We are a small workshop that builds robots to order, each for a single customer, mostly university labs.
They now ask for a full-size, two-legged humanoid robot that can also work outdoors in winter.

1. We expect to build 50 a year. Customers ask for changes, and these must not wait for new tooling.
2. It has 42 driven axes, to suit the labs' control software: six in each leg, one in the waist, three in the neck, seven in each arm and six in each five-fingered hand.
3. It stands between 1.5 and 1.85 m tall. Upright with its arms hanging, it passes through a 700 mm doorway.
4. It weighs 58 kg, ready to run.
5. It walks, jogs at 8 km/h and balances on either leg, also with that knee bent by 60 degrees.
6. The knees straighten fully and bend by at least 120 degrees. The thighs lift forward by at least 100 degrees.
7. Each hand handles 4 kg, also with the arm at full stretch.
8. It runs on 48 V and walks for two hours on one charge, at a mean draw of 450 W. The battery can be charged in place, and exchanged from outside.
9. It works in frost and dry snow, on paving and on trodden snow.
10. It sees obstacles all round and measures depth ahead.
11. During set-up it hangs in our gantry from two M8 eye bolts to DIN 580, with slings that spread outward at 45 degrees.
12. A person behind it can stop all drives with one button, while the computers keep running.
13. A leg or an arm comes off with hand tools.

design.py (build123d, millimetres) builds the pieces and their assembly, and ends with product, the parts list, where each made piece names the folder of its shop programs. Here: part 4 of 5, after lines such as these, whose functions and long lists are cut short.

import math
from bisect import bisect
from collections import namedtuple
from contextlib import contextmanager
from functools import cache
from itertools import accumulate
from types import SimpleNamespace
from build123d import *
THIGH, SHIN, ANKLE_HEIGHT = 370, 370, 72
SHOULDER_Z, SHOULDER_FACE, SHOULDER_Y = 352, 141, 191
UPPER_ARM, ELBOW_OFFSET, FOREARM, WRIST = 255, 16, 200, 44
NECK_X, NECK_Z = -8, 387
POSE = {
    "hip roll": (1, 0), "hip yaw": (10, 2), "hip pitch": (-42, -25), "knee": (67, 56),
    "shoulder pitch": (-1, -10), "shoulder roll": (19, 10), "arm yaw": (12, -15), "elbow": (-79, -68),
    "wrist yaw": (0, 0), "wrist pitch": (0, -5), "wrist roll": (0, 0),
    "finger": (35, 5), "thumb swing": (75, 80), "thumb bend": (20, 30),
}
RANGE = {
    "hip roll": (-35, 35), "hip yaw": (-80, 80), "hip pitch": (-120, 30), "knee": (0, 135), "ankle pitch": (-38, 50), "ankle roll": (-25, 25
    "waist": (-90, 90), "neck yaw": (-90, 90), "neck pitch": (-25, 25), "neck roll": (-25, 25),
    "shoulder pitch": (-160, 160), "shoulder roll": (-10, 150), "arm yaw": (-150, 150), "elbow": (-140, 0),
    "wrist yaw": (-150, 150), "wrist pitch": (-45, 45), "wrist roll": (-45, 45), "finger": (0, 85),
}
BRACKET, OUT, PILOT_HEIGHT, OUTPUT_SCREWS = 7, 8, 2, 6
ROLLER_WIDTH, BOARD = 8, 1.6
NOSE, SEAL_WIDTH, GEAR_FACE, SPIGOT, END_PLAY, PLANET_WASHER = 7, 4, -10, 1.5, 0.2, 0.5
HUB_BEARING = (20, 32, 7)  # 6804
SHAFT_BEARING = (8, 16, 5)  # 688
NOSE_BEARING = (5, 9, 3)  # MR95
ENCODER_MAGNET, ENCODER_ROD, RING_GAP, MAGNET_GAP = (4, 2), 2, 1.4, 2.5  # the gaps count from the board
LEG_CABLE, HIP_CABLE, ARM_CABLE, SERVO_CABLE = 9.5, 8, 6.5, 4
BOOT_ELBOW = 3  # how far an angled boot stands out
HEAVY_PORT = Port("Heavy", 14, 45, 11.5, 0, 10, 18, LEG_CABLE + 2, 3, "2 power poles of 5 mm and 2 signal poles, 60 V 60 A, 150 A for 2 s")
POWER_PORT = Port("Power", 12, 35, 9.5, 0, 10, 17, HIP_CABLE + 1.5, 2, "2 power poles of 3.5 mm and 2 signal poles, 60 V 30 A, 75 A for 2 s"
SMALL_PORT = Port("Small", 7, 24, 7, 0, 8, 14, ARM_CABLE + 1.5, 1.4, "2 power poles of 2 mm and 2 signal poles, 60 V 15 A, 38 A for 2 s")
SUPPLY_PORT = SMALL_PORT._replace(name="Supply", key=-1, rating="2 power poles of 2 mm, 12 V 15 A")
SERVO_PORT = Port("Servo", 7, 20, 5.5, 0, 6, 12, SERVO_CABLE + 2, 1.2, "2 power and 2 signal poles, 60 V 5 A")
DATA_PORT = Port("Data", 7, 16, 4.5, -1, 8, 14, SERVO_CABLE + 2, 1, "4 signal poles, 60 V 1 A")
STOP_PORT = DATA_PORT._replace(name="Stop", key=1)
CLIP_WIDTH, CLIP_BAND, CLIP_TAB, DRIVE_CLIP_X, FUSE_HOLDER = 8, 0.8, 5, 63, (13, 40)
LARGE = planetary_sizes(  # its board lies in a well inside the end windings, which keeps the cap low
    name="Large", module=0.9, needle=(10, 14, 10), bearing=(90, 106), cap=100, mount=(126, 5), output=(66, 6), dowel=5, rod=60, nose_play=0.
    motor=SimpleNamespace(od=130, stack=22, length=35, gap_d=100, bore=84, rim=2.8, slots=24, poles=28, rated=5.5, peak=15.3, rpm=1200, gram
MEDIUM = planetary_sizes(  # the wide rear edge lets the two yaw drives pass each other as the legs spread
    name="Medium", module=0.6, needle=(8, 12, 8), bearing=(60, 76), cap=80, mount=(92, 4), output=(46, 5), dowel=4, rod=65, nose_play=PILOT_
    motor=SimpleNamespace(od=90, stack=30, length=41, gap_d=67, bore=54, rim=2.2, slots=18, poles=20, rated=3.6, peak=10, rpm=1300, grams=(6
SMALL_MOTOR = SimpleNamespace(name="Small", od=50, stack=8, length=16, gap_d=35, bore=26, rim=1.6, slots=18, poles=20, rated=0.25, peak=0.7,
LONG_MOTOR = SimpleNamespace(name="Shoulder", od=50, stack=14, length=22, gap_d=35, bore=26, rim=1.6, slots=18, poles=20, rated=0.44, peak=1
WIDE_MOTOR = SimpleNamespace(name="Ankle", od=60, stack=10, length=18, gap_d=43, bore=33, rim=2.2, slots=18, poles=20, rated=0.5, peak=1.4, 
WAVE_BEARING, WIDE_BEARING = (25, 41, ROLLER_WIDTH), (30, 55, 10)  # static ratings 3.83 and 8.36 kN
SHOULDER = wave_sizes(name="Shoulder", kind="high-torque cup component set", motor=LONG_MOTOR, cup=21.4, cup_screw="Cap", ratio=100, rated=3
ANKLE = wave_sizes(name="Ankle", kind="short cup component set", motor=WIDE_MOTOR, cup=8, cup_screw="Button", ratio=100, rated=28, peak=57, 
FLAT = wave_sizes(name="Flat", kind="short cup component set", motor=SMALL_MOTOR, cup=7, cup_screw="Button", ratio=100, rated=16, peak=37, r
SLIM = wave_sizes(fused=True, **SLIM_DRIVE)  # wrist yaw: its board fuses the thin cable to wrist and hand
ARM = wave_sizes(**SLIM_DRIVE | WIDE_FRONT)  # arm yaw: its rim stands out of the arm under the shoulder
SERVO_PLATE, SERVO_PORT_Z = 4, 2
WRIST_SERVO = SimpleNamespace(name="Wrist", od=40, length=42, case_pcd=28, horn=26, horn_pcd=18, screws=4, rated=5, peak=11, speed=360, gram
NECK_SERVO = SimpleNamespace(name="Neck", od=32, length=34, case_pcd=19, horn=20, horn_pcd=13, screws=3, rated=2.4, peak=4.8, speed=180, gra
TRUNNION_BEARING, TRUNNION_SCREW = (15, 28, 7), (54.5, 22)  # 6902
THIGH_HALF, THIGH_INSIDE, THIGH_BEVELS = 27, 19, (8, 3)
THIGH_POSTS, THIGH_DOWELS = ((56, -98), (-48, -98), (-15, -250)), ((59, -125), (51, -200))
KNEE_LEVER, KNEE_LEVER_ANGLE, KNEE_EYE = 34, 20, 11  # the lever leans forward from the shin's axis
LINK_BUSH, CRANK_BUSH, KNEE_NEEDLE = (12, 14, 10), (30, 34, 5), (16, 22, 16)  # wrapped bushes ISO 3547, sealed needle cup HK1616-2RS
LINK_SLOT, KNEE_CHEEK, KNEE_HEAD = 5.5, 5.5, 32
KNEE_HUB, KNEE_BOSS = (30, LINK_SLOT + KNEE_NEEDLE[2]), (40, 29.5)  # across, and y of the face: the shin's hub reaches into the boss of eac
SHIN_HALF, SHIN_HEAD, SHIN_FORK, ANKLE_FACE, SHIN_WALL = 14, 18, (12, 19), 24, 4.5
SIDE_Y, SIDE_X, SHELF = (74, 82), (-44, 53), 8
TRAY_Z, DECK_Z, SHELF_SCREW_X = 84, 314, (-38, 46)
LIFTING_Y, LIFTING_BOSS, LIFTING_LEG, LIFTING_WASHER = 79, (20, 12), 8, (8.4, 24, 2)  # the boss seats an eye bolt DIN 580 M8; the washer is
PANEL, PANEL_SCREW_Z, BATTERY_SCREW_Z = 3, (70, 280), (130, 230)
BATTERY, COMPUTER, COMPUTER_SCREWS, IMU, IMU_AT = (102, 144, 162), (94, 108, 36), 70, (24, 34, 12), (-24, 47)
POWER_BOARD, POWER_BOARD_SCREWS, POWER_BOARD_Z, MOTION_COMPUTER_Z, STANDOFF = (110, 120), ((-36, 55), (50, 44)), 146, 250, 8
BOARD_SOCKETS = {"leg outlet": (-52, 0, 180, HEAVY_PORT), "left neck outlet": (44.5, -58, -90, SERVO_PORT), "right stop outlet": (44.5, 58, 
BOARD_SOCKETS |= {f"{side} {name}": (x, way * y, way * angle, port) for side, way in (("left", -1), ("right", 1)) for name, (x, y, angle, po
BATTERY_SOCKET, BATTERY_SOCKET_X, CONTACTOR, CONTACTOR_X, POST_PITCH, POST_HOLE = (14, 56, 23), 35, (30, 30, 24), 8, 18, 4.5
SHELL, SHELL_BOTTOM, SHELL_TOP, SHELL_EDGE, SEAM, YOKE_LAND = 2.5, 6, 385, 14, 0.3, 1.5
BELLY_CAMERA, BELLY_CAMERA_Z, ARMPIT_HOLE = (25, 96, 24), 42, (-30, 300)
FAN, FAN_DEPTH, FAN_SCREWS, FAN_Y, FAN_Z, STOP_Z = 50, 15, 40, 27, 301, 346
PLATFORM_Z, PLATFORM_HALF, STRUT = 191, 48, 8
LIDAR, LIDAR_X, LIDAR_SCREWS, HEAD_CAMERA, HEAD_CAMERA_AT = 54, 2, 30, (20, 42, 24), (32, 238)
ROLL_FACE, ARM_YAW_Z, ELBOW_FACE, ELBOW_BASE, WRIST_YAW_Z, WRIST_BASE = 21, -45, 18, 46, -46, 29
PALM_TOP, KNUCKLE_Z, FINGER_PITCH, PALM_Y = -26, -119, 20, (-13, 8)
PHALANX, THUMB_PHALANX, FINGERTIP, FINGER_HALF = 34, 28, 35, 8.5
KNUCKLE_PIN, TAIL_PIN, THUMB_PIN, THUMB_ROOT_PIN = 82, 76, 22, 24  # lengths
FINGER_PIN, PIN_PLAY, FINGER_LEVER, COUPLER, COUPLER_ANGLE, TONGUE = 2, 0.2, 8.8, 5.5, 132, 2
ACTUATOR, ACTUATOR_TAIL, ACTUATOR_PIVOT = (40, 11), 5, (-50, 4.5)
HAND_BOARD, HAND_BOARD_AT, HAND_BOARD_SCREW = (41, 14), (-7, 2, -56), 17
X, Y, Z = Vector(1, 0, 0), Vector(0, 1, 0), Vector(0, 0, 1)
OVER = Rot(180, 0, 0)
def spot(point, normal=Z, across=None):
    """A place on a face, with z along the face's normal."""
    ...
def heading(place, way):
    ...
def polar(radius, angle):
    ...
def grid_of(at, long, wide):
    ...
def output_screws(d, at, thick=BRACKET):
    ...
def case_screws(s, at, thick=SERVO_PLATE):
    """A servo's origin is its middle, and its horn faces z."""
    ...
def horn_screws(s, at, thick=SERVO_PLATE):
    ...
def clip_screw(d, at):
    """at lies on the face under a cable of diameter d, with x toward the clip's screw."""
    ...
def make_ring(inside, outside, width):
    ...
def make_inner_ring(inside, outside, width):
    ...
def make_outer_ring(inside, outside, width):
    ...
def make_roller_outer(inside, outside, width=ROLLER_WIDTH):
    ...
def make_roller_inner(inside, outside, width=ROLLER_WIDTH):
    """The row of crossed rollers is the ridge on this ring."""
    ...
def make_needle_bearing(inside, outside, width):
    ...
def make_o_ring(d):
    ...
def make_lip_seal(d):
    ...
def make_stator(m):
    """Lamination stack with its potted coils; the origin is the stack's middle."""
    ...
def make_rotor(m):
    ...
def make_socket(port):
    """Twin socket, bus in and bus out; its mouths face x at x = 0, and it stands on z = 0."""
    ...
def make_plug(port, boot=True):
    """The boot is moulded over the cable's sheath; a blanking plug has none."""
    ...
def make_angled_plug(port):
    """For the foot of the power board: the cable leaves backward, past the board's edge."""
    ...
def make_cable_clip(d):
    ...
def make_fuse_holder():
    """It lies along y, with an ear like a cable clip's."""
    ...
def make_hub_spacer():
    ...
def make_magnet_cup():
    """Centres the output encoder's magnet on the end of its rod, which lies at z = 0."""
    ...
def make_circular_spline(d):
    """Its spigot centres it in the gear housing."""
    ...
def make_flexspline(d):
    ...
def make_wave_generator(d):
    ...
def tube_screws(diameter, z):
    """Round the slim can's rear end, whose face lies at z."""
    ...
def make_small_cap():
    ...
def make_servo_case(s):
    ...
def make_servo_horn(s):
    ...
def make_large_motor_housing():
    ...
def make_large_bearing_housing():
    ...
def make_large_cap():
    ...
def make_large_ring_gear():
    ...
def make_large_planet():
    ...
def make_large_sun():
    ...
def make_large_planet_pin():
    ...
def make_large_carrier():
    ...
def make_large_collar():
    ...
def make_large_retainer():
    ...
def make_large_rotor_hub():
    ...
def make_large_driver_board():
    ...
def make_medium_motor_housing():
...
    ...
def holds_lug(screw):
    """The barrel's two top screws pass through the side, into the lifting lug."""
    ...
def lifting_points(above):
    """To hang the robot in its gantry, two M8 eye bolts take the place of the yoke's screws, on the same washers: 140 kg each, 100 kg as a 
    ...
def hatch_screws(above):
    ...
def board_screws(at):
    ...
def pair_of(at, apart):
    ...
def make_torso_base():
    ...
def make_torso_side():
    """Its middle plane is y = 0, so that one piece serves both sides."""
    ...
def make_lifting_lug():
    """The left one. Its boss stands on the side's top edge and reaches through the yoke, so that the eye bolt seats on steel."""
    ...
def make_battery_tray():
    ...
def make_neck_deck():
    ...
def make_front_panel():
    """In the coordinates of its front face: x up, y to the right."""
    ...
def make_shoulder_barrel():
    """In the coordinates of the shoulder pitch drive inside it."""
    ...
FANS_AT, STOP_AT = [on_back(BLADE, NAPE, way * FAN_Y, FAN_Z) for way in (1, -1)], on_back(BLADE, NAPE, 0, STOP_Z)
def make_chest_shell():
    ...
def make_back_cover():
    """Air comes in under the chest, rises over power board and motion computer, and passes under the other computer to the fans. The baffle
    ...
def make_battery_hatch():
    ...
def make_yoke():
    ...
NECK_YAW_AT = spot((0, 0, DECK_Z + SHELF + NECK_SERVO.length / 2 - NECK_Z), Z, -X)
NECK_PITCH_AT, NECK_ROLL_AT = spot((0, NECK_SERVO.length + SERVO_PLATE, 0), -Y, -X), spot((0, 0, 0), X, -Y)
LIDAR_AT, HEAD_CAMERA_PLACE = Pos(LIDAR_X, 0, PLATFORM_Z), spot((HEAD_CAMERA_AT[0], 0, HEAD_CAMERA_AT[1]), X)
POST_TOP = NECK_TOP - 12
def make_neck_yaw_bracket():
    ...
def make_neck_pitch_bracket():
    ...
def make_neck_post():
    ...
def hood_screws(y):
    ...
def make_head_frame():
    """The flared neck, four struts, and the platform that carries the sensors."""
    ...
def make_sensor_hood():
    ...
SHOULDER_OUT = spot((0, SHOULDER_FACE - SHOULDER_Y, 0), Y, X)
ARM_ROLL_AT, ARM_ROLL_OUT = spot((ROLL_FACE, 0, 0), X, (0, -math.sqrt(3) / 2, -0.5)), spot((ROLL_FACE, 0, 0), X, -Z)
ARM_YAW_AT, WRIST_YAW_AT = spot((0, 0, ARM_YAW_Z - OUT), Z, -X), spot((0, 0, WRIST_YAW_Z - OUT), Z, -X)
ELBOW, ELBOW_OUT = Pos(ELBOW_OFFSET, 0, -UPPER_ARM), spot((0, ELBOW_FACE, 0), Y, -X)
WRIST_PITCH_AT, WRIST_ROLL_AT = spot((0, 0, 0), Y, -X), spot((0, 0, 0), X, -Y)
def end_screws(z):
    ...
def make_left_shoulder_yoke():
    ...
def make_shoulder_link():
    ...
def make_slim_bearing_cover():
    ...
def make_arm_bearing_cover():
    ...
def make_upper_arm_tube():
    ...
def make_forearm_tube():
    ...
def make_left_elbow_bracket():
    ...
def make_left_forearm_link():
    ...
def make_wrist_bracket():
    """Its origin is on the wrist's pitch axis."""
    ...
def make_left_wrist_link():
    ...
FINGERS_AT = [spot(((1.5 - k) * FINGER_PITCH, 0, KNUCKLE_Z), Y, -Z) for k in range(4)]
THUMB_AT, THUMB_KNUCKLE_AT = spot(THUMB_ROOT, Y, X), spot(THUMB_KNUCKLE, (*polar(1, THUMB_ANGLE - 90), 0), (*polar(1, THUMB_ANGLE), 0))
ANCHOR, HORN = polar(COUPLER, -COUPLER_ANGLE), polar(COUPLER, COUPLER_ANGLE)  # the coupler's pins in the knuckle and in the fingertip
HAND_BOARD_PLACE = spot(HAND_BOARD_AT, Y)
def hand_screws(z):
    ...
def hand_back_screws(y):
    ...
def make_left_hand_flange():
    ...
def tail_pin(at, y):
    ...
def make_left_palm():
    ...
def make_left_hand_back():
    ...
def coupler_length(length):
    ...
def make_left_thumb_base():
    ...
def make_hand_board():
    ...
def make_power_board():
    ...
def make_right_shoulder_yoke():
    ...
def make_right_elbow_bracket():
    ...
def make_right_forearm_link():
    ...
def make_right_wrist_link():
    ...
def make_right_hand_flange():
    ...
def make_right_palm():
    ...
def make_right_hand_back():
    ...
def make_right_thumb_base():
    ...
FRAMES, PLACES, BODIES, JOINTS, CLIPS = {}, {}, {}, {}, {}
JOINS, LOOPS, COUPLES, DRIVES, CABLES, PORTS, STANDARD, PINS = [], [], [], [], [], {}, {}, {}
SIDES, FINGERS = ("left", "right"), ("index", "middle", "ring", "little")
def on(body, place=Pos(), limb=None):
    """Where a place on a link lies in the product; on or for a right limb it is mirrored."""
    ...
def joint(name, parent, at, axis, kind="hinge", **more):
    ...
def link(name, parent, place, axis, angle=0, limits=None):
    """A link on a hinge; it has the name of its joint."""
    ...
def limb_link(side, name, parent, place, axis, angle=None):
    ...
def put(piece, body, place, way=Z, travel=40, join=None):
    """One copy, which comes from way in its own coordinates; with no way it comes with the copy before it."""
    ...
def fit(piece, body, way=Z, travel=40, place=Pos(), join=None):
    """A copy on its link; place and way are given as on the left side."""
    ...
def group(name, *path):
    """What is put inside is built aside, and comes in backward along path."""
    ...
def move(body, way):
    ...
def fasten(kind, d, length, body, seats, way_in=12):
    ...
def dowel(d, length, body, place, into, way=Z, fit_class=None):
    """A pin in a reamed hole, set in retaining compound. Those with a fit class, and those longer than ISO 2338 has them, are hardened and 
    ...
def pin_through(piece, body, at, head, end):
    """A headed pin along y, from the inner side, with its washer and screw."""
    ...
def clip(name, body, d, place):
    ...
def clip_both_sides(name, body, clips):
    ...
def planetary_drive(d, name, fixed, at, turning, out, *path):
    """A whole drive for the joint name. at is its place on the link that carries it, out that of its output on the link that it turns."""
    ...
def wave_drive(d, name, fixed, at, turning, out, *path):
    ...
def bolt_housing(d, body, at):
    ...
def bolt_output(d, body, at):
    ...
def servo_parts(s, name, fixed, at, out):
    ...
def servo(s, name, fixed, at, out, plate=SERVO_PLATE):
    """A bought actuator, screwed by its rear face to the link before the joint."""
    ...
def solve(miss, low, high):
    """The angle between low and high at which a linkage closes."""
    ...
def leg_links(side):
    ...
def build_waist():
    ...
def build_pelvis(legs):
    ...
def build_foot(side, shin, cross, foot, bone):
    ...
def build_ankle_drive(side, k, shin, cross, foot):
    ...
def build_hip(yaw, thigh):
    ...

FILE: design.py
def build_leg(side, thigh, shin, cross, foot):
    hand, knee, bend = side.title(), Pos(0, 0, -THIGH), POSE["knee"][SIDES.index(side)]
    crank = link(f"{side} knee crank", thigh, Pos(), Y, bend)
    rod = link(f"{side} knee link", crank, Pos(LEVER), Y, -bend)
    LOOPS.append({"between": [rod, shin], "at": on(shin, Pos(LEVER)).position, "axis": JOINTS[shin]["axis"]})
    fit(f"{hand} thigh inner", thigh, Y)
    bolt_output(LARGE, thigh, PITCH_OUT)
    fit("Ankle fuse", thigh, Z, 30, ANKLE_FUSE_AT)
    fasten("Button", 3, 8, thigh, [clip_screw(FUSE_HOLDER[0], ANKLE_FUSE_AT) * Pos(0, 0, 2)])
    clip(thigh, thigh, THIGH_CLIP[0], on(thigh, THIGH_CLIP[1]))
    with group(f"{side} leg", move(thigh, Y * 90)):
        outer = fit(f"{hand} thigh outer", thigh)
        DRIVES.append({"joint": shin, **planetary_drive(LARGE, crank, thigh, KNEE_AT, crank, KNEE_OUT, move(thigh, Y * 30))})
        bolt_housing(LARGE, thigh, KNEE_AT)
        disc = fit(f"{hand} knee crank", crank, Z, 30, KNEE_OUT)
        fasten("Sunk", 6, 16, crank, output_screws(LARGE, KNEE_OUT, KNEE_CRANK)[2:])
        dowel(LINK_BUSH[0], 22, crank, on(crank, KNEE_OUT * Pos(KNEE_LEVER, 0, OUT + 0.5)), disc, fit_class="f7")
        fit("Knee axle", thigh, Z, 70, knee * spot((0, 0, 0), Y), (outer, "glue"))
        for x, z in THIGH_DOWELS:
            dowel(3, 12, thigh, on(thigh, spot((x, 6, z), -Y)), outer)
        fit("Knee washer", thigh, -Z, 60, knee * spot((0, KNEE_HUB[1] + 0.1, 0), Y))
        with group(f"{side} shin", move(thigh, -Y * 90)):
            bone = fit(f"{hand} shin", shin)
            for way in (1, -1):
                fit("Needle bearing 16", shin, Z, 25, spot((0, way * LINK_SLOT, 0), Y * way), (bone, "press"))
            with group(rod, move(rod, Z * 60)):
                bar = fit("Knee link", rod)
                for z in (0, -THIGH):
                    fit("Link bush", rod, Z, 20, spot((0, -LINK_BUSH[2] / 2, z), Y), (bar, "press"))
            pin_through("Link pin", shin, Pos(LEVER), -SHIN_HALF, SHIN_HALF)
            build_foot(side, shin, cross, foot, bone)
            for k in (1, 0):
                build_ankle_drive(side, k, shin, cross, foot)
        fit("Knee washer", thigh, Z, 30, knee * spot((0, -KNEE_HUB[1] - 0.1, 0), -Y))
        cheek = fit(f"{hand} knee cheek", crank, Z, 30, KNEE_OUT)
        fit("Crank bush", crank, Z, 15, KNEE_OUT * Pos(0, 0, CHEEK_FACE + KNEE_CHEEK - CRANK_BUSH[2]), (cheek, "press"))
        fasten("Sunk", 6, 35, crank, output_screws(LARGE, KNEE_OUT, CHEEK_FACE + KNEE_CHEEK - OUT)[:2])
    fasten("Cap", 4, 30, thigh, thigh_screws(THIGH_HALF - 5))
    cap = knee * spot((0, -KNEE_BOSS[1], 0), -Y)
    fit("Knee cap", thigh, Z, 20, cap)
    fasten("Sunk", 6, 16, thigh, [cap * Pos(0, 0, 4)])


def build_torso():
    body = "waist"
    with group("tray", move(body, -X * 120)):
        fit("Battery tray", body)
        clip_both_sides("tray", body, TRAY_CLIPS)
    yaw = link("neck yaw", body, Pos(NECK_X, 0, NECK_Z), Z, 0, RANGE["neck yaw"])
    with group("deck", move(body, Z * 140)):
        fit("Neck deck", body)
        servo(NECK_SERVO, yaw, body, Pos(NECK_X, 0, NECK_Z) * NECK_YAW_AT, NECK_YAW_AT, SHELF)
        fit("Computer", body, Z, 20, COMPUTERS_AT[1])
        fasten("Sunk", 3, 12, body, grid_of(COMPUTERS_AT[1] * OVER * Pos(0, 0, SHELF), COMPUTER_SCREWS, COMPUTER_SCREWS))
        fit("Inertial unit", body, Z, 50, IMU_PLACE)
        fasten("Cap", 3, 10, body, pair_of(IMU_PLACE * Pos(0, 0, 3), IMU[1] - 6))
        build_neck()
    fasten("Button", 4, 16, body, shelf_screws(TRAY_Z, SIDE_Y[1]) + shelf_screws(DECK_Z, SIDE_Y[1]))
    with group("panel", move(body, X * 40)):
        fit("Front panel", body, place=spot((PANEL_FACE, 0, 0), X))
        fit("Computer", body, Z, 20, COMPUTERS_AT[0])
        behind, posts = OVER * Pos(0, 0, PANEL), board_screws(POWER_BOARD_AT * Pos(0, 0, -STANDOFF))
        fasten("Button", 3, 8, body, grid_of(COMPUTERS_AT[0] * behind, COMPUTER_SCREWS, COMPUTER_SCREWS))
        for post in posts:
            fit("Standoff", body, Z, 20, post)
        fasten("Button", 3, 6, body, [post * behind for post in posts])
        board = fit("Power board", body, Z, 40, POWER_BOARD_AT)
        for name, (x, y, angle, size) in BOARD_SOCKETS.items():
            port = on(body, POWER_BOARD_AT * Pos(x, y, BOARD) * Rot(0, 0, angle))
            PORTS[name] = body, port, size, put(f"{size.name} socket", body, port, Z, 15, (board, "solder"))
        fit("Battery socket", body, Z, 30, BATTERY_SOCKET_AT, (board, "solder"))
        fit("Contactor", body, Z, 30, POWER_BOARD_AT * Pos(CONTACTOR_X, 0, BOARD), (board, "solder"))
        fasten("Button", 3, 6, body, [post * Pos(0, 0, STANDOFF + BOARD) for post in posts])
        posts = pair_of(BELLY_CAMERA_AT * Pos(0, 0, -STANDOFF), BELLY_CAMERA[1] / 2)
        for post in posts:
            fit("Spacer sleeve", body, Z, 20, post)
        fit("Belly camera", body, Z, 40, BELLY_CAMERA_AT)
        fasten("Button", 3, 16, body, [post * behind for post in posts])
    fasten("Button", 4, 10, body, edge_screws(PANEL_FACE, PANEL_SCREW_Z))


def build_neck():
    pitch = link("neck pitch", "neck yaw", Pos(), Y, 0, RANGE["neck pitch"])
    head = link("neck roll", pitch, Pos(), X, 0, RANGE["neck roll"])
    fit("Neck yaw bracket", "neck yaw", Z, 60)
    fasten("Sunk", 3, 8, "neck yaw", horn_screws(NECK_SERVO, NECK_YAW_AT))
    with group("neck gimbal", move(pitch, Z * 60)):
        servo_parts(NECK_SERVO, pitch, "neck yaw", NECK_PITCH_AT, NECK_PITCH_AT)
        fit("Neck pitch bracket", pitch, -Y)
        fasten("Sunk", 3, 8, pitch, horn_screws(NECK_SERVO, NECK_PITCH_AT))
        servo(NECK_SERVO, head, pitch, NECK_ROLL_AT, NECK_ROLL_AT)
        fit("Neck post", head, X)
        fasten("Sunk", 3, 8, head, horn_screws(NECK_SERVO, NECK_ROLL_AT))
    fasten("Sunk", 3, 8, "neck yaw", case_screws(NECK_SERVO, NECK_PITCH_AT))


def build_actuator(name, parent, at, angle, speed):
    """A linear actuator, pinned at its tail and to the lever of the link name, so that its rod takes no side load."""
    rod, pivot, limits = f"{name} push rod", Vector(ACTUATOR_PIVOT), RANGE["finger"]

    def reach(turn):
        return Vector(polar(FINGER_LEVER, COUPLER_ANGLE - turn)) - pivot

    link(name, parent, at, Y, angle, limits)
    swing = link(f"{name} actuator", parent, at * Pos(pivot.X, 0, pivot.Y), Y, -math.degrees(math.atan2(reach(angle).Y, reach(angle).X)))
    FRAMES[rod] = FRAMES[swing] * Pos(reach(angle).length, 0)
    joint(rod, swing, FRAMES[rod].position, heading(FRAMES[rod], X), "slide", range=[reach(v).length - reach(angle).length for v in limits])
    case, eye = put("Finger actuator", swing, FRAMES[swing], Z, 25), put("Finger push rod", rod, FRAMES[rod], None)
    LOOPS.append({"between": [name, rod], "at": FRAMES[rod].position, "axis": JOINTS[name]["axis"]})
    DRIVES.append({"joint": name, "by": [case, eye], "rated": 0.45, "peak": 0.8, "speed": speed, "brake": False})
    return eye


def build_finger(name, parent, base, at, angle, kind="Finger", length=PHALANX, speed=260):
    eye = build_actuator(name, parent, at, angle, speed)
    anchor, horn, across = Pos(ANCHOR[0], 0, ANCHOR[1]), Pos(HORN[0], 0, HORN[1]), spot((0, -TONGUE, 0), Y)

    def span(curl):
        return (Rot(0, angle, 0) * Pos(length, 0) * Rot(0, curl, 0) * horn).position - anchor.position

    curl = solve(lambda a: span(a).length - coupler_length(length), -5, 110)
    tip = link(f"{name} tip", name, Pos(length, 0), Y, curl)
    strip = link(f"{name} coupler", parent, at * anchor, Y, -math.degrees(math.atan2(span(curl).Z, span(curl).X)))
    LOOPS.append({"between": [strip, tip], "at": (FRAMES[tip] * horn).position, "axis": JOINTS[name]["axis"]})
    with group(name, heading(on(parent, at), X) * 30):
        bone = put("Fingertip", tip, FRAMES[tip])
        put("Finger pad", tip, FRAMES[tip] * spot((FINGERTIP, 0, 0), X), Z, 10, (bone, "glue"))
        dowel(FINGER_PIN, 6, tip, FRAMES[tip] * horn * across, bone)
        put(f"{kind} coupler", strip, FRAMES[strip] * spot((0, TONGUE + 0.25, 0), Y), Z, 15)
        put(f"{kind} phalanx", name, FRAMES[name], Z, 30)
        dowel(FINGER_PIN, 16, tip, FRAMES[tip] * spot((0, -8, 0), Y), bone)
    dowel(FINGER_PIN, 6, parent, on(parent, at) * anchor * across, base)
    dowel(FINGER_PIN, 12, f"{name} push rod", FRAMES[f"{name} push rod"] * spot((0, -6, 0), Y), eye)


def build_hand(side, body):
    hand, k = side.title(), SIDES.index(side)
    palm = fit(f"{hand} palm", body)
    for place in hand_screws(PALM_TOP):
        fit("Insert", body, Z, 15, place, (palm, "press"))
    for finger, at in list(zip(FINGERS, FINGERS_AT))[:: (1, -1)[k]]:
        build_finger(f"{side} {finger} finger", body, palm, at, POSE["finger"][k])
    dowel(FINGER_PIN, KNUCKLE_PIN, body, on(body, spot((-KNUCKLE_PIN / 2, 0, KNUCKLE_Z), X)), palm)
    dowel(FINGER_PIN, TAIL_PIN, body, on(body, spot((-TAIL_PIN / 2, ACTUATOR_PIVOT[1], KNUCKLE_Z - ACTUATOR_PIVOT[0]), X)), palm)
    swing = f"{side} thumb swing"
    eye = build_actuator(swing, body, THUMB_AT, POSE["thumb swing"][k], 107)
    dowel(FINGER_PIN, THUMB_PIN, body, on(body, tail_pin(THUMB_AT, 7.6) * OVER), palm)
    with group(f"{side} thumb", move(body, X * 40)):
        base = fit(f"{hand} thumb base", swing)
        build_finger(f"{side} thumb bend", swing, base, THUMB_KNUCKLE_AT, POSE["thumb bend"][k], "Thumb", THUMB_PHALANX, 70)
        dowel(FINGER_PIN, THUMB_PIN, swing, on(swing, THUMB_KNUCKLE_AT * spot((0, -THUMB_PIN / 2, 0), Y)), base)
        dowel(FINGER_PIN, 16, swing, on(swing, tail_pin(THUMB_KNUCKLE_AT, -8)), base)
    dowel(FINGER_PIN, THUMB_ROOT_PIN, body, on(body, THUMB_AT * spot((0, THUMB_ROOT_PIN - 8, 0), -Y)), palm)
    dowel(FINGER_PIN, 12, f"{swing} push rod", on(f"{swing} push rod", spot((0, 6, 0), -Y)), eye)
    fit("Hand board", body, Z, 20, HAND_BOARD_PLACE)
    fasten("Tapping", 2.2, 6.5, body, [HAND_BOARD_PLACE * Pos(way * HAND_BOARD_SCREW, 0, BOARD) for way in (1, -1)])
    fit(f"{hand} hand back", body, Y)
    fasten("Tapping", 2.2, 9.5, body, hand_back_screws(PALM_Y[1] - 5), 22)
    fit(f"{hand} hand flange", body)
    fasten("Sunk", 3, 8, body, hand_screws(PALM_TOP + SERVO_PLATE))


def build_shoulder(side):
    at = SHOULDER_AT[1 if side == "left" else -1]
    pitch = limb_link(side, "shoulder pitch", "waist", Pos(0, SHOULDER_Y, SHOULDER_Z), Y)
    with group(f"{side} shoulder", move(pitch, Y * 40)):
        fit("Shoulder barrel", "waist", place=at)
        DRIVES.append({"joint": pitch, **wave_drive(SHOULDER, pitch, "waist", at, pitch, SHOULDER_OUT, move(pitch, -Y * 80))})
        bolt_housing(SHOULDER, "waist", at)
    fasten("Cap", 4, 12, "waist", [s for s in barrel_screws(at, 5) if not holds_lug(s)])
    fit("Lifting lug", "waist", place=Rot(0, 0, 180 * (side == "right")))
    fasten("Cap", 4, 20, "waist", [s for s in barrel_screws(at, 5) if holds_lug(s)])
    plug_in(pitch)
    plug(f"{side} arm outlet", 1)
    clip((side, "armpit"), "waist", ARMPIT_CLIP[0], on("waist", ARMPIT_CLIP[1], side))


def build_arm(side):
    hand, pitch = side.title(), f"{side} shoulder pitch"
    roll = limb_link(side, "shoulder roll", pitch, Pos(), X)
    upper = limb_link(side, "arm yaw", roll, Pos(), Z)
    elbow = limb_link(side, "elbow", upper, ELBOW, Y)
    fore = limb_link(side, "wrist yaw", elbow, Pos(-ELBOW_OFFSET, 0), Z)
    wrist = limb_link(side, "wrist pitch", fore, Pos(0, 0, -FOREARM), Y)
    palm = limb_link(side, "wrist roll", wrist, Pos(0, 0, -WRIST), X)
    fit(f"{hand} shoulder yoke", pitch, Y)
    bolt_output(SHOULDER, pitch, SHOULDER_OUT)
    with group(f"{roll} drive with plugs", move(pitch, -X * 90)):
        DRIVES.append({"joint": roll, **wave_drive(SHOULDER, roll, pitch, ARM_ROLL_AT, roll, ARM_ROLL_OUT)})
        plug_in(roll)
    bolt_housing(SHOULDER, pitch, ARM_ROLL_AT)

    def slim_limb(d, name, parent, place, out, cover, tube):
        DRIVES.append({"joint": name, **wave_drive(d, name, name, place, parent, out)})
        fit(cover, name, Z, 20, place)
        bolt_housing(d, name, place)
        fit(tube, name, -Z, 30, place * Pos(0, 0, d.can_end), (f"Slim motor can-{len(PLACES['Slim motor can'])}", "glue"))  # like the can's own lap
        fasten("Button", 3, 6, name, [place * s for s in tube_screws(SLIM.od, d.can_end)])
        put("Small port seal", name, PORTS[name][1], X, 7)

    with group(f"{side} upper arm", move(roll, X * 80)):
        slim_limb(ARM, upper, roll, ARM_YAW_AT, ARM_YAW_AT, "Arm bearing cover", "Upper arm tube")
        fit("Shoulder link", roll)
        bolt_output(ARM, roll, ARM_YAW_AT)
        fit(f"{hand} elbow bracket", upper, -Z)
        fasten("Sunk", 4, 14, upper, end_screws(ELBOW_BASE - UPPER_ARM - BRACKET))
        DRIVES.append({"joint": elbow, **wave_drive(FLAT, elbow, upper, ELBOW * ELBOW_OUT, elbow, ELBOW_OUT, move(upper, -Y * 70))})
        bolt_housing(FLAT, upper, ELBOW * ELBOW_OUT)
    bolt_output(SHOULDER, roll, ARM_ROLL_OUT)
    with group(f"{side} forearm", move(elbow, Y * 90)):
        slim_limb(SLIM, fore, elbow, WRIST_YAW_AT, Pos(-ELBOW_OFFSET, 0) * WRIST_YAW_AT, "Slim bearing cover", "Forearm tube")
        fit(f"{hand} forearm link", elbow)
        bolt_output(SLIM, elbow, Pos(-ELBOW_OFFSET, 0) * WRIST_YAW_AT)
        fit("Wrist bracket", fore, -Z, place=Pos(0, 0, -FOREARM) * Rot(0, 0, 180 * (side == "right")))
        fasten("Sunk", 4, 14, fore, end_screws(WRIST_BASE - FOREARM - BRACKET))
        servo(WRIST_SERVO, wrist, fore, Pos(0, 0, -FOREARM) * WRIST_PITCH_AT, WRIST_PITCH_AT)
        fit(f"{hand} wrist link", wrist, Y, 60)
        fasten("Sunk", 3, 8, wrist, horn_screws(WRIST_SERVO, WRIST_PITCH_AT))
        servo(WRIST_SERVO, palm, wrist, Pos(0, 0, -WRIST) * WRIST_ROLL_AT, WRIST_ROLL_AT)
        with group(f"{side} hand", move(palm, X * 80)):
            build_hand(side, palm)
        fasten("Sunk", 3, 8, palm, horn_screws(WRIST_SERVO, WRIST_ROLL_AT))
    bolt_output(FLAT, elbow, ELBOW_OUT)


def build_covers():
    body, head = "waist", "neck roll"
    fit("Chest shell", body, X, 130)
    with group("back", move(body, -X * 120)):
        fit("Back cover", body)
        for at in FANS_AT:
            fit("Fan", body, Z, 120, at * OVER * Pos(0, 0, SHELL))
            fasten("Tapping", 3.5, 9.5, body, grid_of(at, FAN_SCREWS, FAN_SCREWS)[::3])
        fit("Stop button", body, Z, 30, STOP_AT)
        fit("Stop contacts", body, -Z, 120, STOP_AT)
    fasten("Cap", 3, 10, body, shell_screws(SIDE_Y[1] + 4))
    fit("Battery", body, -X, 170)
    fit("Main switch", body, None, place=MAIN_SWITCH_AT)
    fit("Charge socket", body, None, place=CHARGE_SOCKET_AT)
    fasten("Button", 4, 10, body, edge_screws(SIDE_X[0] - 3, BATTERY_SCREW_Z))
    fit("Battery hatch", body, -X, 70)
    fasten("Cap", 3, 10, body, hatch_screws(4))
    fit("Yoke", body, Z, 130)
    for at in lifting_points(LIFTING_BOSS[1]):
        fit("Lifting washer", body, Z, 15, at)
    fasten("Button", 8, 12, body, lifting_points(LIFTING_BOSS[1] + LIFTING_WASHER[2]))
    frame = fit("Head frame", head)
    fasten("Cap", 5, 16, head, [Pos(0, 0, POST_TOP + 6)])
    for place in hood_screws(PLATFORM_HALF):
        fit("Insert", head, Z, 15, place, (frame, "press"))
    fit("Lidar", head, X, 90, LIDAR_AT)
    fit("Lidar dome", head, None, place=LIDAR_AT)
    fasten("Cap", 3, 12, head, grid_of(LIDAR_AT * Pos(0, 0, 8), LIDAR_SCREWS, LIDAR_SCREWS))
    fit("Head camera", head, Z, 30, HEAD_CAMERA_PLACE)
    fasten("Cap", 3, 10, head, pair_of(HEAD_CAMERA_PLACE * OVER * Pos(0, 0, 5), HEAD_CAMERA[1] / 2))
    fit("Sensor hood", head, Z, 130)
    fasten("Button", 3, 8, head, hood_screws(PLATFORM_HALF + 4))


# ======== Cables: one chain of power and bus through each arm and two to each leg
# Each is one sheath round its cores, and hangs between its plugs and clips with the length for the whole range; its points only give its lie


def into_mouth(kind, name, way):
    body, port, size, socket = PORTS[name]
    place = port * Pos(0, way * (-1 if name.startswith("right") else 1) * size.wide / 4, size.high / 2)
    put(f"{size.name} {kind}", body, place, X, size.deep + 1, (socket, "press"))  # it latches in its socket
    return body, place


def blank(name, way):
    """Closes the spare mouth at the end of a chain."""
    into_mouth("blanking plug", name, way)


@cache
def plug(name, way):
    """Puts a plug into one mouth of a twin socket; gives the point and direction in which its cable leaves."""
    size = PORTS[name][2]
    if name in BOARD_SOCKETS and size in (HEAVY_PORT, POWER_PORT):
        body, place = into_mouth("angled plug", name, way)
        return body, (place * Pos(size.body + size.boot / 2, 0, -size.boot / 2 - BOOT_ELBOW)).position, heading(place, -Z)
    body, place = into_mouth("plug", name, way)
    return body, (place * Pos(size.length, 0)).position, heading(place, X)


def plug_in(name):
    for way in (1, -1):
        plug(name, way)


def gland(side, body, point, way):
    """Where a bought unit's own lead leaves it."""
    place = on(body, spot(point, way), side)
    return body, place.position, heading(place, Z)


def past(side, body, *points):
    return [(body, on(body, Pos(p), side).position) for p in points]


def cable(d, start, way, end):
    """A point of the way that has a direction is a clip."""
    points, between = [start[1], *(stop[1] for stop in way), end[1]], []
    for (body, p, *eye), a, b in zip(way, points, points[2:]):
        onward = ((p - a).normalized() + (b - p).normalized()).normalized()
        between.append([body, p, eye[0] * math.copysign(1, eye[0].dot(onward)) if eye else onward])
    CABLES.append({"d": d, "finish": "black rubber", "through": [list(start), *between, [*end[:2], -end[2]]]})

def wire_leg(side):
    roll, yaw, thigh, shin = (f"{side} {name}" for name in ("hip roll", "hip yaw", "hip pitch", "knee"))
    knee, upper, lower = (f"{side} {name} crank" for name in ("knee", "upper ankle", "lower ankle"))
    inside = past(side, "waist", (34, 58, 77), (0, 67, 71)) + CLIPS[side, "tray", HIP_CABLE] + past(side, "waist", (-89, 53, 79))
    loop = past(side, "pelvis", (-143, 52, 177), (-202, 58, 175), (-219, 58, 134), (-210, 59, 113), (-157, 62, 93))
    cable(HIP_CABLE, plug(f"{side} hip outlet", 1), inside + loop + CLIPS[side, "pelvis", HIP_CABLE], plug(roll, 1))
    cable(HIP_CABLE, plug(roll, -1), past(side, "pelvis", (-156, 44, 84), (-186, 24, 86), (-195, 8, 55), (-165, 14, 22), (-101, 9, 41), (-63, 6, 29)), plug(yaw, 1))
    inside = past(side, "waist", (49, 15, 78), (22, 43, 79), (4, 50, 79)) + CLIPS[side, "tray", LEG_CABLE] + past(side, "waist", (-85, 36, 79))
    loop = past(side, "pelvis", (-146, 34, 184), (-209, 34, 182), (-229, 16, 142), (-218, 8, 117), (-156, 6, 93))
    hip = past(side, "pelvis", (-159, 5, 11), (-176, 7, -58)) + past(side, yaw, (-150, -38, -88), (-74, -37, -69))
    cable(LEG_CABLE, plug("leg outlet", 1 if side == "left" else -1), inside + loop + CLIPS[side, "pelvis", LEG_CABLE] + hip + CLIPS[thigh, -1], plug(thigh, -1))
    loop = past(side, yaw, (-98, -36, -90), (-124, -39, -130), (-69, -42, -232), (-18, -15, -250)) + past(side, thigh, (-68, -17, -108), (-65, 16, -114), (-35, 75, -118))
    cable(LEG_CABLE, plug(thigh, 1), CLIPS[thigh, 1] + loop + CLIPS[knee, 1], plug(knee, 1))
    spare = [(10, 110, -108), (-20, 143, -120), (-57, 143, -114), (-84, 105, -109)] if side == "left" else [(-40, 116, -132)]  # on the left it stands out sideways
    top, bottom = sorted((gland(side, thigh, (ANKLE_FUSE_AT * Pos(0, way * FUSE_HOLDER[1] / 2, FUSE_HOLDER[0] / 2)).position, heading(ANKLE_FUSE_AT, Y * way)) for way in (1, -1)), key=lambda end: -end[1].Z)
    cable(LEG_CABLE, plug(knee, -1), CLIPS[knee, -1] + past(side, thigh, *spare, (-93, 63, -127), (-54, 0, -129)), top)
    down = CLIPS[thigh] + past(side, thigh, (-27, -10, -259), (-19, -20, -285), (-1, -47, -325))  # the slack for the straight leg lies beside the knee
    cable(ARM_CABLE, bottom, down + past(side, shin, (-39, -66, -7), (-73, -60, -45), (-70, -43, -65)), plug(upper, -1))
    cable(ARM_CABLE, plug(upper, 1), past(side, shin, (-72, -24, -98), (-64, -3, -140), (-61, 6, -199), (-46, 18, -217), (-27, 29, -213)), plug(lower, 1))


def wire_torso():
    body, front = "waist", PANEL_FACE + COMPUTER[2] / 3
    low, flank, upper = MOTION_COMPUTER_Z - COMPUTER[0] / 2, COMPUTER[1] / 2, DECK_Z - COMPUTER[2] / 2
    left, right = SIDES
    cable(HIP_CABLE, plug("right hip outlet", -1), past(right, body, (28, 44, 71), (-7, 60, 67), (-69, 44, 67), (-74, 8, 72)), plug(body, -1))
    blank(body, 1)
    for name in ("left hip outlet", "left arm outlet", "right arm outlet", "left neck outlet", "right stop outlet", "left data outlet", "right data outlet"):
        blank(name, -1)
    for side in SIDES:
        cable(3.5, plug(f"{side} data outlet", 1), past(side, body, (73, 86, 135), (84, 79, 154), (82, 50, 183)), gland(side, body, (front + 6, 44, low), -Z))
        cable(3, plug(f"{side} supply outlet", -1), past(side, body, (52, 91, 150), (18, 94, 210), (12, 94, 268), (-30, 92, 280), (-66, 76, 284)), gland(side, body, (FANS_AT[0] * Pos(FAN / 2, 0, -SHELL - 5)).position, Y))
    cable(5, plug("left supply outlet", 1), past(left, body, (72, 92, 164), (81, 85, 183), (87, 40, 182)), gland(left, body, (front + 12, 28, low), -Z))
    cable(5, plug("right supply outlet", 1), past(right, body, (69, 93, 164), (92, 70, 249), (85, 66, 270), (62, 65, 280), (31, 69, 293)), gland(right, body, (22, flank, upper), Y))
    cable(3.5, gland(left, body, (front + 6, flank, 284), Y), past(left, body, (34, 68, 288), (25, 64, 293)), gland(left, body, (22, flank, upper), Y))
    cable(3, gland(left, body, (PANEL_FACE + STANDOFF + 6, BELLY_CAMERA[1] / 2, BELLY_CAMERA_Z), Y), past(left, body, (56, 83, 50), (24, 87, 100), (10, 87, 250), (6, 80, 288)), gland(left, body, (4, flank, upper), Y))
    cable(3, gland(left, body, (IMU_AT[0], IMU_AT[1] + IMU[0] / 2, DECK_Z + SHELF + 4), Y), past(left, body, (-31, 70, 326), (-53, 68, 322), (-54, 63, 307), (16, 57, 279), (66, 66, 275)), gland(left, body, (front + 6, flank, 275), Y))
    cable(SERVO_CABLE, plug("left neck outlet", 1), past(left, body, (70, 89, 211), (73, 70, 242), (55, 58, 267), (-35, 42, 266), (-61, 29, 295), (-56, 10, 319)), plug("neck yaw", -1))
    cable(3.5, plug("right stop outlet", 1), past(right, body, (70, 89, 211), (73, 70, 242), (55, 58, 267), (-35, 42, 266), (-63, 46, 297), (-74, 37, 337)), gland(right, body, (STOP_AT * Pos(12, 0, -22)).position, Y))
    cable(3, plug("neck yaw", 1), past(left, body, (-57, -20, 335), (-45, -22, 361)) + past(left, "neck yaw", (-46, 35, -9)), plug("neck pitch", 1))
    cable(3, plug("neck pitch", -1), past(left, "neck yaw", (-46, 36, -2)) + past(left, "neck pitch", (-44, -19, -13), (-33, -46, -8)), plug("neck roll", 1))


def wire_head():
    head, rear = "neck roll", COMPUTERS_AT[1].position.X - COMPUTER[0] / 2
    lidar = gland("left", head, (LIDAR_X - LIDAR / 2, 20, PLATFORM_Z - 14), -X), []
    camera = gland("right", head, (HEAD_CAMERA_AT[0] + 8, HEAD_CAMERA[1] / 2, HEAD_CAMERA_AT[1] - 4), Y), [(30, 32, 226), (-18, 24, 212), (-37, 20, 194)]
    for side, (start, first) in zip(SIDES, (lidar, camera)):
        strut = past(side, head, *first, (-44, 31, 160), (-43, 32, 133), (-27, 12, 110), (-17, 2, 94), (-16, 1.7, 82), (-16, 1.7, 68), (-15.5, 3, 46), (-16, 5, 28), (-26, 10, 16))
        cable(3, start, strut + past(side, "waist", (-52, 15, 394), (-66, 22, 360), (-66, 34, 312)), gland(side, "waist", (rear, 38, DECK_Z - COMPUTER[2] / 2), -X))


def wire_hand(side):
    body, (x, y, z), thumb = f"{side} wrist roll", HAND_BOARD_AT, f"{side} thumb swing"
    top = y + BOARD

    def lead(name):
        place = FRAMES[f"{side} {name} actuator"] * Pos(-2, 0, ACTUATOR[1] / 2)
        return f"{side} {name} actuator", place.position, heading(place, Z)

    for finger, at in zip(FINGERS, FINGERS_AT):
        cable(1, lead(f"{finger} finger"), past(side, body, (0.7 * at.position.X - 3, 11.5, z - 6)), gland(side, body, (x + at.position.X / 3, top, z - 2), Y))
    cable(1, lead("thumb swing"), past(side, body, (x - 8, 12, z + 9)), gland(side, body, (x, top, z + 4), Y))
    way = past(side, thumb, (35, -1, -14), (18, 0, -14)) + past(side, body, (x + 24.5, -14, z + 1), (x + 24.5, -2, z), (x + 22, 8, z + 2))
    cable(1, lead("thumb bend"), way, gland(side, body, (x + 10, top, z + 4), Y))


def wire_arm(side):
    pitch, roll, upper, elbow, fore, wrist, hand = (f"{side} {name}" for name in ("shoulder pitch", "shoulder roll", "arm yaw", "elbow", "wrist yaw", "wrist pitch", "wrist roll"))
    cable(ARM_CABLE, plug(f"{side} arm outlet", 1), past(side, "waist", (67, 100, 195), (69, 83, 239), (51, 61, 263), (-32, 67, 263), (-55, 45, 297), (-59, 59, 333)), plug(pitch, 1))
    armpit = past(side, "waist", (-70, 58, 353), (-78, 51, 329), (-58, 56, 302)) + CLIPS[side, "armpit"]
    armpit += past(side, "waist", (ARMPIT_HOLE[0] - 6, 108, ARMPIT_HOLE[1] + 1), (ARMPIT_HOLE[0], 127, ARMPIT_HOLE[1] - 1), (-25, 157, 266), (-60, 156, 244), (-85, 140, 271))
    cable(ARM_CABLE, plug(pitch, -1), armpit + past(side, pitch, (-59, -47, -25)), plug(roll, 1))
    cable(ARM_CABLE, plug(roll, -1), past(side, pitch, (-46, -42, -45)) + past(side, upper, (-15, -36, -91), (-3, -32, -161), (-27, -36, -178), (-58, -38, -160), (-60, -18, -135)), plug(upper, -1))
    cable(ARM_CABLE, plug(upper, 1), past(side, upper, (-64, 2, -146), (-44, -8, -198), (-41, -29, -238)), plug(elbow, -1))
    fused = -1 if side == "left" else 1  # the same mouth of the board in both arms
    cable(ARM_CABLE, plug(elbow, 1), past(side, upper, (-60, -14, -263), (-46, 35, -279)) + past(side, elbow, (-74, 26, -20)) + past(side, fore, (-74, 8, -102)), plug(fore, -fused))
    cable(SERVO_CABLE, plug(fore, fused), past(side, fore, (-55, -8, -138), (-54, -14, -180)), plug(wrist, 1))
    cable(SERVO_CABLE, plug(wrist, -1), past(side, fore, (-66, -33, -213)) + past(side, wrist, (-42, -68, -31)), plug(hand, -1))
    x, y, z = HAND_BOARD_AT
    cable(SERVO_CABLE, plug(hand, 1), past(side, wrist, (-27, -52, -61)) + past(side, hand, (-67, -29, -37), (-71, -5, -48), (-42, 5, -51)), gland(side, hand, (x - HAND_BOARD[0] / 2 + 2, y + BOARD + 1.8, z + 5), -X))
    wire_hand(side)


def build_robot():
    FRAMES["pelvis"] = Rot(0, 0, -90)
    lowest = min(FRAMES[leg_links(side)[-1]].position.Z for side in SIDES)
    FRAMES["pelvis"] = Pos(0, 0, ANKLE_HEIGHT - lowest) * FRAMES["pelvis"]
    legs = [leg_links(side) for side in SIDES]
    build_waist()
    build_pelvis(legs)
    build_torso()
    for links in legs:
        build_hip(*links[1:3])
    for side, links in zip(SIDES, legs):
        build_leg(side, *links[2:])
    for side in SIDES:
        build_shoulder(side)
        wire_leg(side)
    wire_torso()
    build_covers()
    wire_head()
    for side in SIDES:
        build_arm(side)
        wire_arm(side)


def copies(piece, shape):
    return [place * shape for place in PLACES[piece]]


def made(piece, material, finish):
    return {piece: {"folder": piece.lower().replace(" ", "_"), "material": material, "finish": finish}}


def bought(piece, name, material, finish, grams, *threads):
    return {piece: {"bought": name, "material": material, "finish": finish, "grams": grams, **({"threads": list(threads)} if threads else {})}}


def ground_pin(d, length, fit_class):
    return {"bought": f"hardened and ground steel pin {d} {fit_class} x {length}", "material": "bearing steel", "finish": "ground steel", "grams": round(0.0062 * d * d * length, 1)}


def tapped(spots, d, depth):
    return [{"male": False, "d": d, "pitch": {2: 0.4, 3: 0.5, 8: 1.25, 16: 1}[d], "from": s.position, "to": (s * Pos(0, 0, -depth)).position} for s in spots]


def panel_neck():
    return {**tapped([Pos()], 16, 12)[0], "male": True}


def motor_name(m):
    return f"frameless torque motor {m.od} x {m.stack}, bore {m.bore}, {m.rated} N m, 48 V"


def reducer_name(d):
    return f"strain wave reducer, {d.kind} {d.size}, {d.ratio} to 1"


def ring_name(d):
    return f"encoder ring magnet {d.ring[1]} x {d.ring[0]} x {d.ring[2]}, {d.motor.poles} poles on its face, 0.65 T"


def connector(port, colour, *grams):
    """Socket, plug and, if they have a weight, blanking plug and angled plug."""
    code = f"key {'ABC'[port.key]}"
    names = {"socket": f"twin board socket, {code}, {port.rating}", "plug": f"latching cable plug with moulded boot, {code}, {port.rating}", "blanking plug": f"latching blanking plug {port.wide / 2:g} x {port.high}, {code}",
             "angled plug": f"latching cable plug with right-angle boot, {code}, {port.rating}"}
    return {piece: entry for (kind, name), each in zip(names.items(), grams) if each for piece, entry in bought(f"{port.name} {kind}", name, "PA6", f"{colour} plastic", each).items()}


def servo_name(s):
    return f"servo actuator {s.od} x {s.length} with strain wave gear, encoder and CAN driver, 48 V, {s.rated} N m"


def posture(seconds, **angles):
    """A step of the show. Angles count from upright; a pair is (left, right)."""
    moves = {}
    for word, angle in angles.items():
        name = word.replace("_", " ")
        names = [f"{finger} finger" for finger in FINGERS] if name == "fingers" else [name]
        for each in names:
            for full, value in zip((f"{side} {each}" for side in SIDES), angle) if isinstance(angle, tuple) else [(each, angle)]:
                moves[full] = value - RANGE.get(each, RANGE["finger"])[0] + JOINTS[full]["range"][0]
    return {"move": moves, "seconds": seconds}


def routine(*steps):
    for before, step in zip(steps, steps[1:]):
        step["move"] = before["move"] | step["move"]
    return list(steps)


if __name__ == "__main__":
    build_robot()
    assembly = Compound(children=[
        *copies("Pelvis rear", make_pelvis_rear()),  # Pelvis rear
        *copies("Pelvis front", make_pelvis_front()),  # Pelvis front
        *copies("Pelvis top", make_pelvis_top()),  # Pelvis top
        *copies("Hip cradle", make_hip_cradle()),  # Hip cradle
        *copies("Hip trunnion", make_hip_trunnion()),  # Hip trunnion
        *copies("Hip bracket", make_hip_bracket()),  # Hip bracket
        *copies("Left thigh outer", make_left_thigh_outer()),  # Left thigh outer
        *copies("Left thigh inner", make_left_thigh_inner()),  # Left thigh inner
        *copies("Left knee crank", make_left_knee_crank()),  # Left knee crank
        *copies("Left knee cheek", make_left_knee_cheek()),  # Left knee cheek
        *copies("Left shin", make_left_shin()),  # Left shin
        *copies("Left shoulder yoke", make_left_shoulder_yoke()),  # Left shoulder yoke
        *copies("Left elbow bracket", make_left_elbow_bracket()),  # Left elbow bracket
        *copies("Left forearm link", make_left_forearm_link()),  # Left forearm link
        *copies("Left wrist link", make_left_wrist_link()),  # Left wrist link
        *copies("Left hand flange", make_left_hand_flange()),  # Left hand flange
        *copies("Left palm", make_left_palm()),  # Left palm
        *copies("Left hand back", make_left_hand_back()),  # Left hand back
        *copies("Left thumb base", make_left_thumb_base()),  # Left thumb base
        *copies("Right thigh outer", make_right_thigh_outer()),  # Right thigh outer
        *copies("Right thigh inner", make_right_thigh_inner()),  # Right thigh inner
        *copies("Right knee crank", make_right_knee_crank()),  # Right knee crank
        *copies("Right knee cheek", make_right_knee_cheek()),  # Right knee cheek
        *copies("Right shin", make_right_shin()),  # Right shin
        *copies("Right shoulder yoke", make_right_shoulder_yoke()),  # Right shoulder yoke
        *copies("Right elbow bracket", make_right_elbow_bracket()),  # Right elbow bracket
        *copies("Right forearm link", make_right_forearm_link()),  # Right forearm link
        *copies("Right wrist link", make_right_wrist_link()),  # Right wrist link
        *copies("Right hand flange", make_right_hand_flange()),  # Right hand flange
        *copies("Right palm", make_right_palm()),  # Right palm
        *copies("Right hand back", make_right_hand_back()),  # Right hand back
        *copies("Right thumb base", make_right_thumb_base()),  # Right thumb base
        *copies("Knee link", make_knee_link()),  # Knee link
        *copies("Knee axle", make_knee_axle()),  # Knee axle
        *copies("Knee cap", make_knee_cap()),  # Knee cap
        *copies("Ankle crank", make_ankle_crank()),  # Ankle crank
        *copies("Long ankle rod", make_long_ankle_rod()),  # Long ankle rod
        *copies("Short ankle rod", make_short_ankle_rod()),  # Short ankle rod
        *copies("Ankle cross", make_ankle_cross()),  # Ankle cross
        *copies("Heel shaft", make_heel_shaft()),  # Heel shaft
        *copies("Toe lug", make_toe_lug()),  # Toe lug
        *copies("Heel lug", make_heel_lug()),  # Heel lug
        *copies("Foot plate", make_foot_plate()),  # Foot plate
        *copies("Shoulder barrel", make_shoulder_barrel()),  # Shoulder barrel
        *copies("Shoulder link", make_shoulder_link()),  # Shoulder link
        *copies("Slim bearing cover", make_slim_bearing_cover()),  # Slim bearing cover
        *copies("Upper arm tube", make_upper_arm_tube()),  # Upper arm tube
        *copies("Forearm tube", make_forearm_tube()),  # Forearm tube
        *copies("Wrist bracket", make_wrist_bracket()),  # Wrist bracket
        *copies("Neck yaw bracket", make_neck_yaw_bracket()),  # Neck yaw bracket
        *copies("Neck pitch bracket", make_neck_pitch_bracket()),  # Neck pitch bracket
        *copies("Neck post", make_neck_post()),  # Neck post
        *copies("Sole", make_sole()),  # Sole
        *copies("Shoe", make_shoe()),  # Shoe
        *copies("Torso base", make_torso_base()),  # Torso base
        *copies("Torso side", make_torso_side()),  # Torso side
        *copies("Battery tray", make_battery_tray()),  # Battery tray
        *copies("Neck deck", make_neck_deck()),  # Neck deck
        *copies("Front panel", make_front_panel()),  # Front panel
        *copies("Chest shell", make_chest_shell()),  # Chest shell
        *copies("Back cover", make_back_cover()),  # Back cover
        *copies("Battery hatch", make_battery_hatch()),  # Battery hatch
        *copies("Yoke", make_yoke()),  # Yoke
        *copies("Head frame", make_head_frame()),  # Head frame
        *copies("Sensor hood", make_sensor_hood()),  # Sensor hood
        *copies("Power board", make_power_board()),  # Power board
        *copies("Hand board", make_hand_board()),  # Hand board
        *copies("Large motor housing", make_large_motor_housing()),  # Large motor housing
        *copies("Large bearing housing", make_large_bearing_housing()),  # Large bearing housing
        *copies("Large cap", make_large_cap()),  # Large cap
        *copies("Large ring gear", make_large_ring_gear()),  # Large ring gear
        *copies("Large planet", make_large_planet()),  # Large planet
        *copies("Large sun", make_large_sun()),  # Large sun
        *copies("Large planet pin", make_large_planet_pin()),  # Large planet pin
        *copies("Large carrier", make_large_carrier()),  # Large carrier
        *copies("Large collar", make_large_collar()),  # Large collar
        *copies("Large retainer", make_large_retainer()),  # Large retainer
        *copies("Large rotor hub", make_large_rotor_hub()),  # Large rotor hub
        *copies("Large driver board", make_large_driver_board()),  # Large driver board
        *copies("Large stator", make_stator(LARGE.motor)),  # Large stator
        *copies("Large rotor", make_rotor(LARGE.motor)),  # Large rotor
        *copies("Large roller bearing outer ring", make_roller_outer(*LARGE.bearing)),  # Large roller bearing outer ring
        *copies("Large roller bearing inner ring", make_roller_inner(*LARGE.bearing)),  # Large roller bearing inner ring
        *copies("Large lip seal", make_lip_seal(LARGE)),  # Large lip seal
        *copies("Large cap seal", make_o_ring(LARGE)),  # Large cap seal
        *copies("Medium motor housing", make_medium_motor_housing()),  # Medium motor housing
        *copies("Medium bearing housing", make_medium_bearing_housing()),  # Medium bearing housing
        *copies("Medium cap", make_medium_cap()),  # Medium cap
        *copies("Medium ring gear", make_medium_ring_gear()),  # Medium ring gear
        *copies("Medium planet", make_medium_planet()),  # Medium planet
        *copies("Medium sun", make_medium_sun()),  # Medium sun
        *copies("Medium planet pin", make_medium_planet_pin()),  # Medium planet pin
        *copies("Medium carrier", make_medium_carrier()),  # Medium carrier
        *copies("Medium collar", make_medium_collar()),  # Medium collar
        *copies("Medium retainer", make_medium_retainer()),  # Medium retainer
        *copies("Medium rotor hub", make_medium_rotor_hub()),  # Medium rotor hub
        *copies("Medium driver board", make_medium_driver_board()),  # Medium driver board
        *copies("Medium stator", make_stator(MEDIUM.motor)),  # Medium stator
        *copies("Medium rotor", make_rotor(MEDIUM.motor)),  # Medium rotor
        *copies("Medium roller bearing outer ring", make_roller_outer(*MEDIUM.bearing)),  # Medium roller bearing outer ring
        *copies("Medium roller bearing inner ring", make_roller_inner(*MEDIUM.bearing)),  # Medium roller bearing inner ring
        *copies("Medium lip seal", make_lip_seal(MEDIUM)),  # Medium lip seal
        *copies("Medium cap seal", make_o_ring(MEDIUM)),  # Medium cap seal
        *copies("Hub spacer", make_hub_spacer()),  # Hub spacer
        *copies("Shoulder gear housing", make_shoulder_gear_housing()),  # Shoulder gear housing
        *copies("Shoulder circular spline", make_circular_spline(SHOULDER)),  # Shoulder circular spline
        *copies("Shoulder flexspline", make_flexspline(SHOULDER)),  # Shoulder flexspline
        *copies("Shoulder wave generator", make_wave_generator(SHOULDER)),  # Shoulder wave generator
        *copies("Flat gear housing", make_flat_gear_housing()),  # Flat gear housing
        *copies("Flat circular spline", make_circular_spline(FLAT)),  # Flat circular spline
        *copies("Flat flexspline", make_flexspline(FLAT)),  # Flat flexspline
        *copies("Flat wave generator", make_wave_generator(FLAT)),  # Flat wave generator
        *copies("Slim gear housing", make_slim_gear_housing()),  # Slim gear housing
        *copies("Slim circular spline", make_circular_spline(SLIM)),  # Slim circular spline
        *copies("Slim flexspline", make_flexspline(SLIM)),  # Slim flexspline
        *copies("Slim wave generator", make_wave_generator(SLIM)),  # Slim wave generator
        *copies("Ankle gear housing", make_ankle_gear_housing()),  # Ankle gear housing
        *copies("Ankle motor can", make_ankle_motor_can()),  # Ankle motor can
        *copies("Ankle rotor shaft", make_ankle_rotor_shaft()),  # Ankle rotor shaft
        *copies("Output flange 20", make_output_flange_20()),  # Output flange 20
        *copies("Cup spacer 20", make_cup_spacer_20()),  # Cup spacer 20
        *copies("Ankle circular spline", make_circular_spline(ANKLE)),  # Ankle circular spline
        *copies("Ankle flexspline", make_flexspline(ANKLE)),  # Ankle flexspline
        *copies("Ankle wave generator", make_wave_generator(ANKLE)),  # Ankle wave generator
        *copies("Ankle stator", make_stator(WIDE_MOTOR)),  # Ankle stator
        *copies("Ankle rotor", make_rotor(WIDE_MOTOR)),  # Ankle rotor
        *copies("Ankle roller bearing outer ring", make_roller_outer(*WIDE_BEARING)),  # Ankle roller bearing outer ring
        *copies("Ankle roller bearing inner ring", make_roller_inner(*WIDE_BEARING)),  # Ankle roller bearing inner ring
        *copies("Output flange 17", make_output_flange_17()),  # Output flange 17
        *copies("Cup spacer 17", make_cup_spacer_17()),  # Cup spacer 17
        *copies("Output flange 14", make_output_flange_14()),  # Output flange 14
        *copies("Cup spacer 14", make_cup_spacer_14()),  # Cup spacer 14
        *copies("Shoulder motor can", make_shoulder_motor_can()),  # Shoulder motor can
        *copies("Shoulder rotor shaft", make_shoulder_rotor_shaft()),  # Shoulder rotor shaft
        *copies("Flat motor can", make_flat_motor_can()),  # Flat motor can
        *copies("Flat rotor shaft", make_flat_rotor_shaft()),  # Flat rotor shaft
        *copies("Slim motor can", make_slim_motor_can()),  # Slim motor can
        *copies("Slim rotor shaft", make_slim_rotor_shaft()),  # Slim rotor shaft
        *copies("Shoulder stator", make_stator(LONG_MOTOR)),  # Shoulder stator
        *copies("Shoulder rotor", make_rotor(LONG_MOTOR)),  # Shoulder rotor
        *copies("Small cap", make_small_cap()),  # Small cap
        *copies("Small driver board", make_small_driver_board()),  # Small driver board
        *copies("Fused driver board", make_fused_driver_board()),  # Fused driver board
        *copies("Arm roller bearing outer ring", make_roller_outer(*WIDE_BEARING)),  # Arm roller bearing outer ring
        *copies("Arm roller bearing inner ring", make_roller_inner(*WIDE_BEARING)),  # Arm roller bearing inner ring
        *copies("Arm gear housing", make_arm_gear_housing()),  # Arm gear housing
        *copies("Arm bearing cover", make_arm_bearing_cover()),  # Arm bearing cover
        *copies("Wide output flange 17", make_wide_output_flange_17()),  # Wide output flange 17
        *copies("Wide output flange 14", make_wide_output_flange_14()),  # Wide output flange 14
        *copies("Wide cup spacer 17", make_wide_cup_spacer_17()),  # Wide cup spacer 17
        *copies("Wide cup spacer 14", make_wide_cup_spacer_14()),  # Wide cup spacer 14
        *copies("Magnet cup", make_magnet_cup()),  # Magnet cup
        *copies("Link pin", make_link_pin()),  # Link pin
        *copies("Ankle pin", make_ankle_pin()),  # Ankle pin
        *copies("Lifting lug", make_lifting_lug()),  # Lifting lug
        *copies("Small stator", make_stator(SMALL_MOTOR)),  # Small stator
        *copies("Small rotor", make_rotor(SMALL_MOTOR)),  # Small rotor
        *copies("Small roller bearing outer ring", make_roller_outer(*WAVE_BEARING)),  # Small roller bearing outer ring
        *copies("Hub bearing outer ring", make_outer_ring(*HUB_BEARING)),  # Hub bearing outer ring
        *copies("Shaft bearing outer ring", make_outer_ring(*SHAFT_BEARING)),  # Shaft bearing outer ring
        *copies("Trunnion bearing outer ring", make_outer_ring(*TRUNNION_BEARING)),  # Trunnion bearing outer ring
        *copies("Small roller bearing inner ring", make_roller_inner(*WAVE_BEARING)),  # Small roller bearing inner ring
        *copies("Hub bearing inner ring", make_inner_ring(*HUB_BEARING)),  # Hub bearing inner ring
        *copies("Shaft bearing inner ring", make_inner_ring(*SHAFT_BEARING)),  # Shaft bearing inner ring
        *copies("Trunnion bearing inner ring", make_inner_ring(*TRUNNION_BEARING)),  # Trunnion bearing inner ring
        *copies("Needle bearing 8", make_needle_bearing(*MEDIUM.needle)),  # Needle bearing 8
        *copies("Needle bearing 10", make_needle_bearing(*LARGE.needle)),  # Needle bearing 10
        *copies("Needle bearing 16", make_needle_bearing(*KNEE_NEEDLE)),  # Needle bearing 16
        *copies("Nose bearing outer ring", make_outer_ring(*NOSE_BEARING)),  # Nose bearing outer ring
        *copies("Nose bearing inner ring", make_inner_ring(*NOSE_BEARING)),  # Nose bearing inner ring
        *copies("Planet washer 8", make_ring(MEDIUM.needle[0] + 0.1, MEDIUM.needle[1] + 4, PLANET_WASHER)),  # Planet washer 8
        *copies("Planet washer 10", make_ring(LARGE.needle[0] + 0.1, LARGE.needle[1] + 4, PLANET_WASHER)),  # Planet washer 10
        *copies("Large encoder ring", make_ring(*LARGE.ring)),  # Large encoder ring
        *copies("Medium encoder ring", make_ring(*MEDIUM.ring)),  # Medium encoder ring
        *copies("Small encoder ring", make_ring(*FLAT.ring)),  # Small encoder ring
        *copies("Encoder magnet", make_ring(0, *ENCODER_MAGNET)),  # Encoder magnet
        *copies("Heavy socket", make_socket(HEAVY_PORT)),  # Heavy socket
        *copies("Heavy plug", make_plug(HEAVY_PORT)),  # Heavy plug
        *copies("Heavy angled plug", make_angled_plug(HEAVY_PORT)),  # Heavy angled plug
        *copies("Power socket", make_socket(POWER_PORT)),  # Power socket
        *copies("Power plug", make_plug(POWER_PORT)),  # Power plug
        *copies("Power angled plug", make_angled_plug(POWER_PORT)),  # Power angled plug
        *copies("Small socket", make_socket(SMALL_PORT)),  # Small socket
        *copies("Small plug", make_plug(SMALL_PORT)),  # Small plug
        *copies("Power blanking plug", make_plug(POWER_PORT, boot=False)),  # Power blanking plug
        *copies("Small blanking plug", make_plug(SMALL_PORT, boot=False)),  # Small blanking plug
        *copies("Supply socket", make_socket(SUPPLY_PORT)),  # Supply socket
        *copies("Supply plug", make_plug(SUPPLY_PORT)),  # Supply plug
        *copies("Servo socket", make_socket(SERVO_PORT)),  # Servo socket
        *copies("Servo plug", make_plug(SERVO_PORT)),  # Servo plug
        *copies("Data socket", make_socket(DATA_PORT)),  # Data socket
        *copies("Data plug", make_plug(DATA_PORT)),  # Data plug
        *copies("Stop socket", make_socket(STOP_PORT)),  # Stop socket
        *copies("Stop plug", make_plug(STOP_PORT)),  # Stop plug
        *copies("Servo blanking plug", make_plug(SERVO_PORT, boot=False)),  # Servo blanking plug
        *copies("Data blanking plug", make_plug(DATA_PORT, boot=False)),  # Data blanking plug
        *copies("Stop blanking plug", make_plug(STOP_PORT, boot=False)),  # Stop blanking plug
        *copies("Cable clip 9.5", make_cable_clip(LEG_CABLE)),  # Cable clip 9.5
        *copies("Cable clip 8", make_cable_clip(HIP_CABLE)),  # Cable clip 8
        *copies("Cable clip 6.5", make_cable_clip(ARM_CABLE)),  # Cable clip 6.5
        *copies("Ankle fuse", make_fuse_holder()),  # Ankle fuse
        *copies("Wrist servo case", make_servo_case(WRIST_SERVO)),  # Wrist servo case
        *copies("Wrist servo horn", make_servo_horn(WRIST_SERVO)),  # Wrist servo horn
        *copies("Neck servo case", make_servo_case(NECK_SERVO)),  # Neck servo case
        *copies("Neck servo horn", make_servo_horn(NECK_SERVO)),  # Neck servo horn
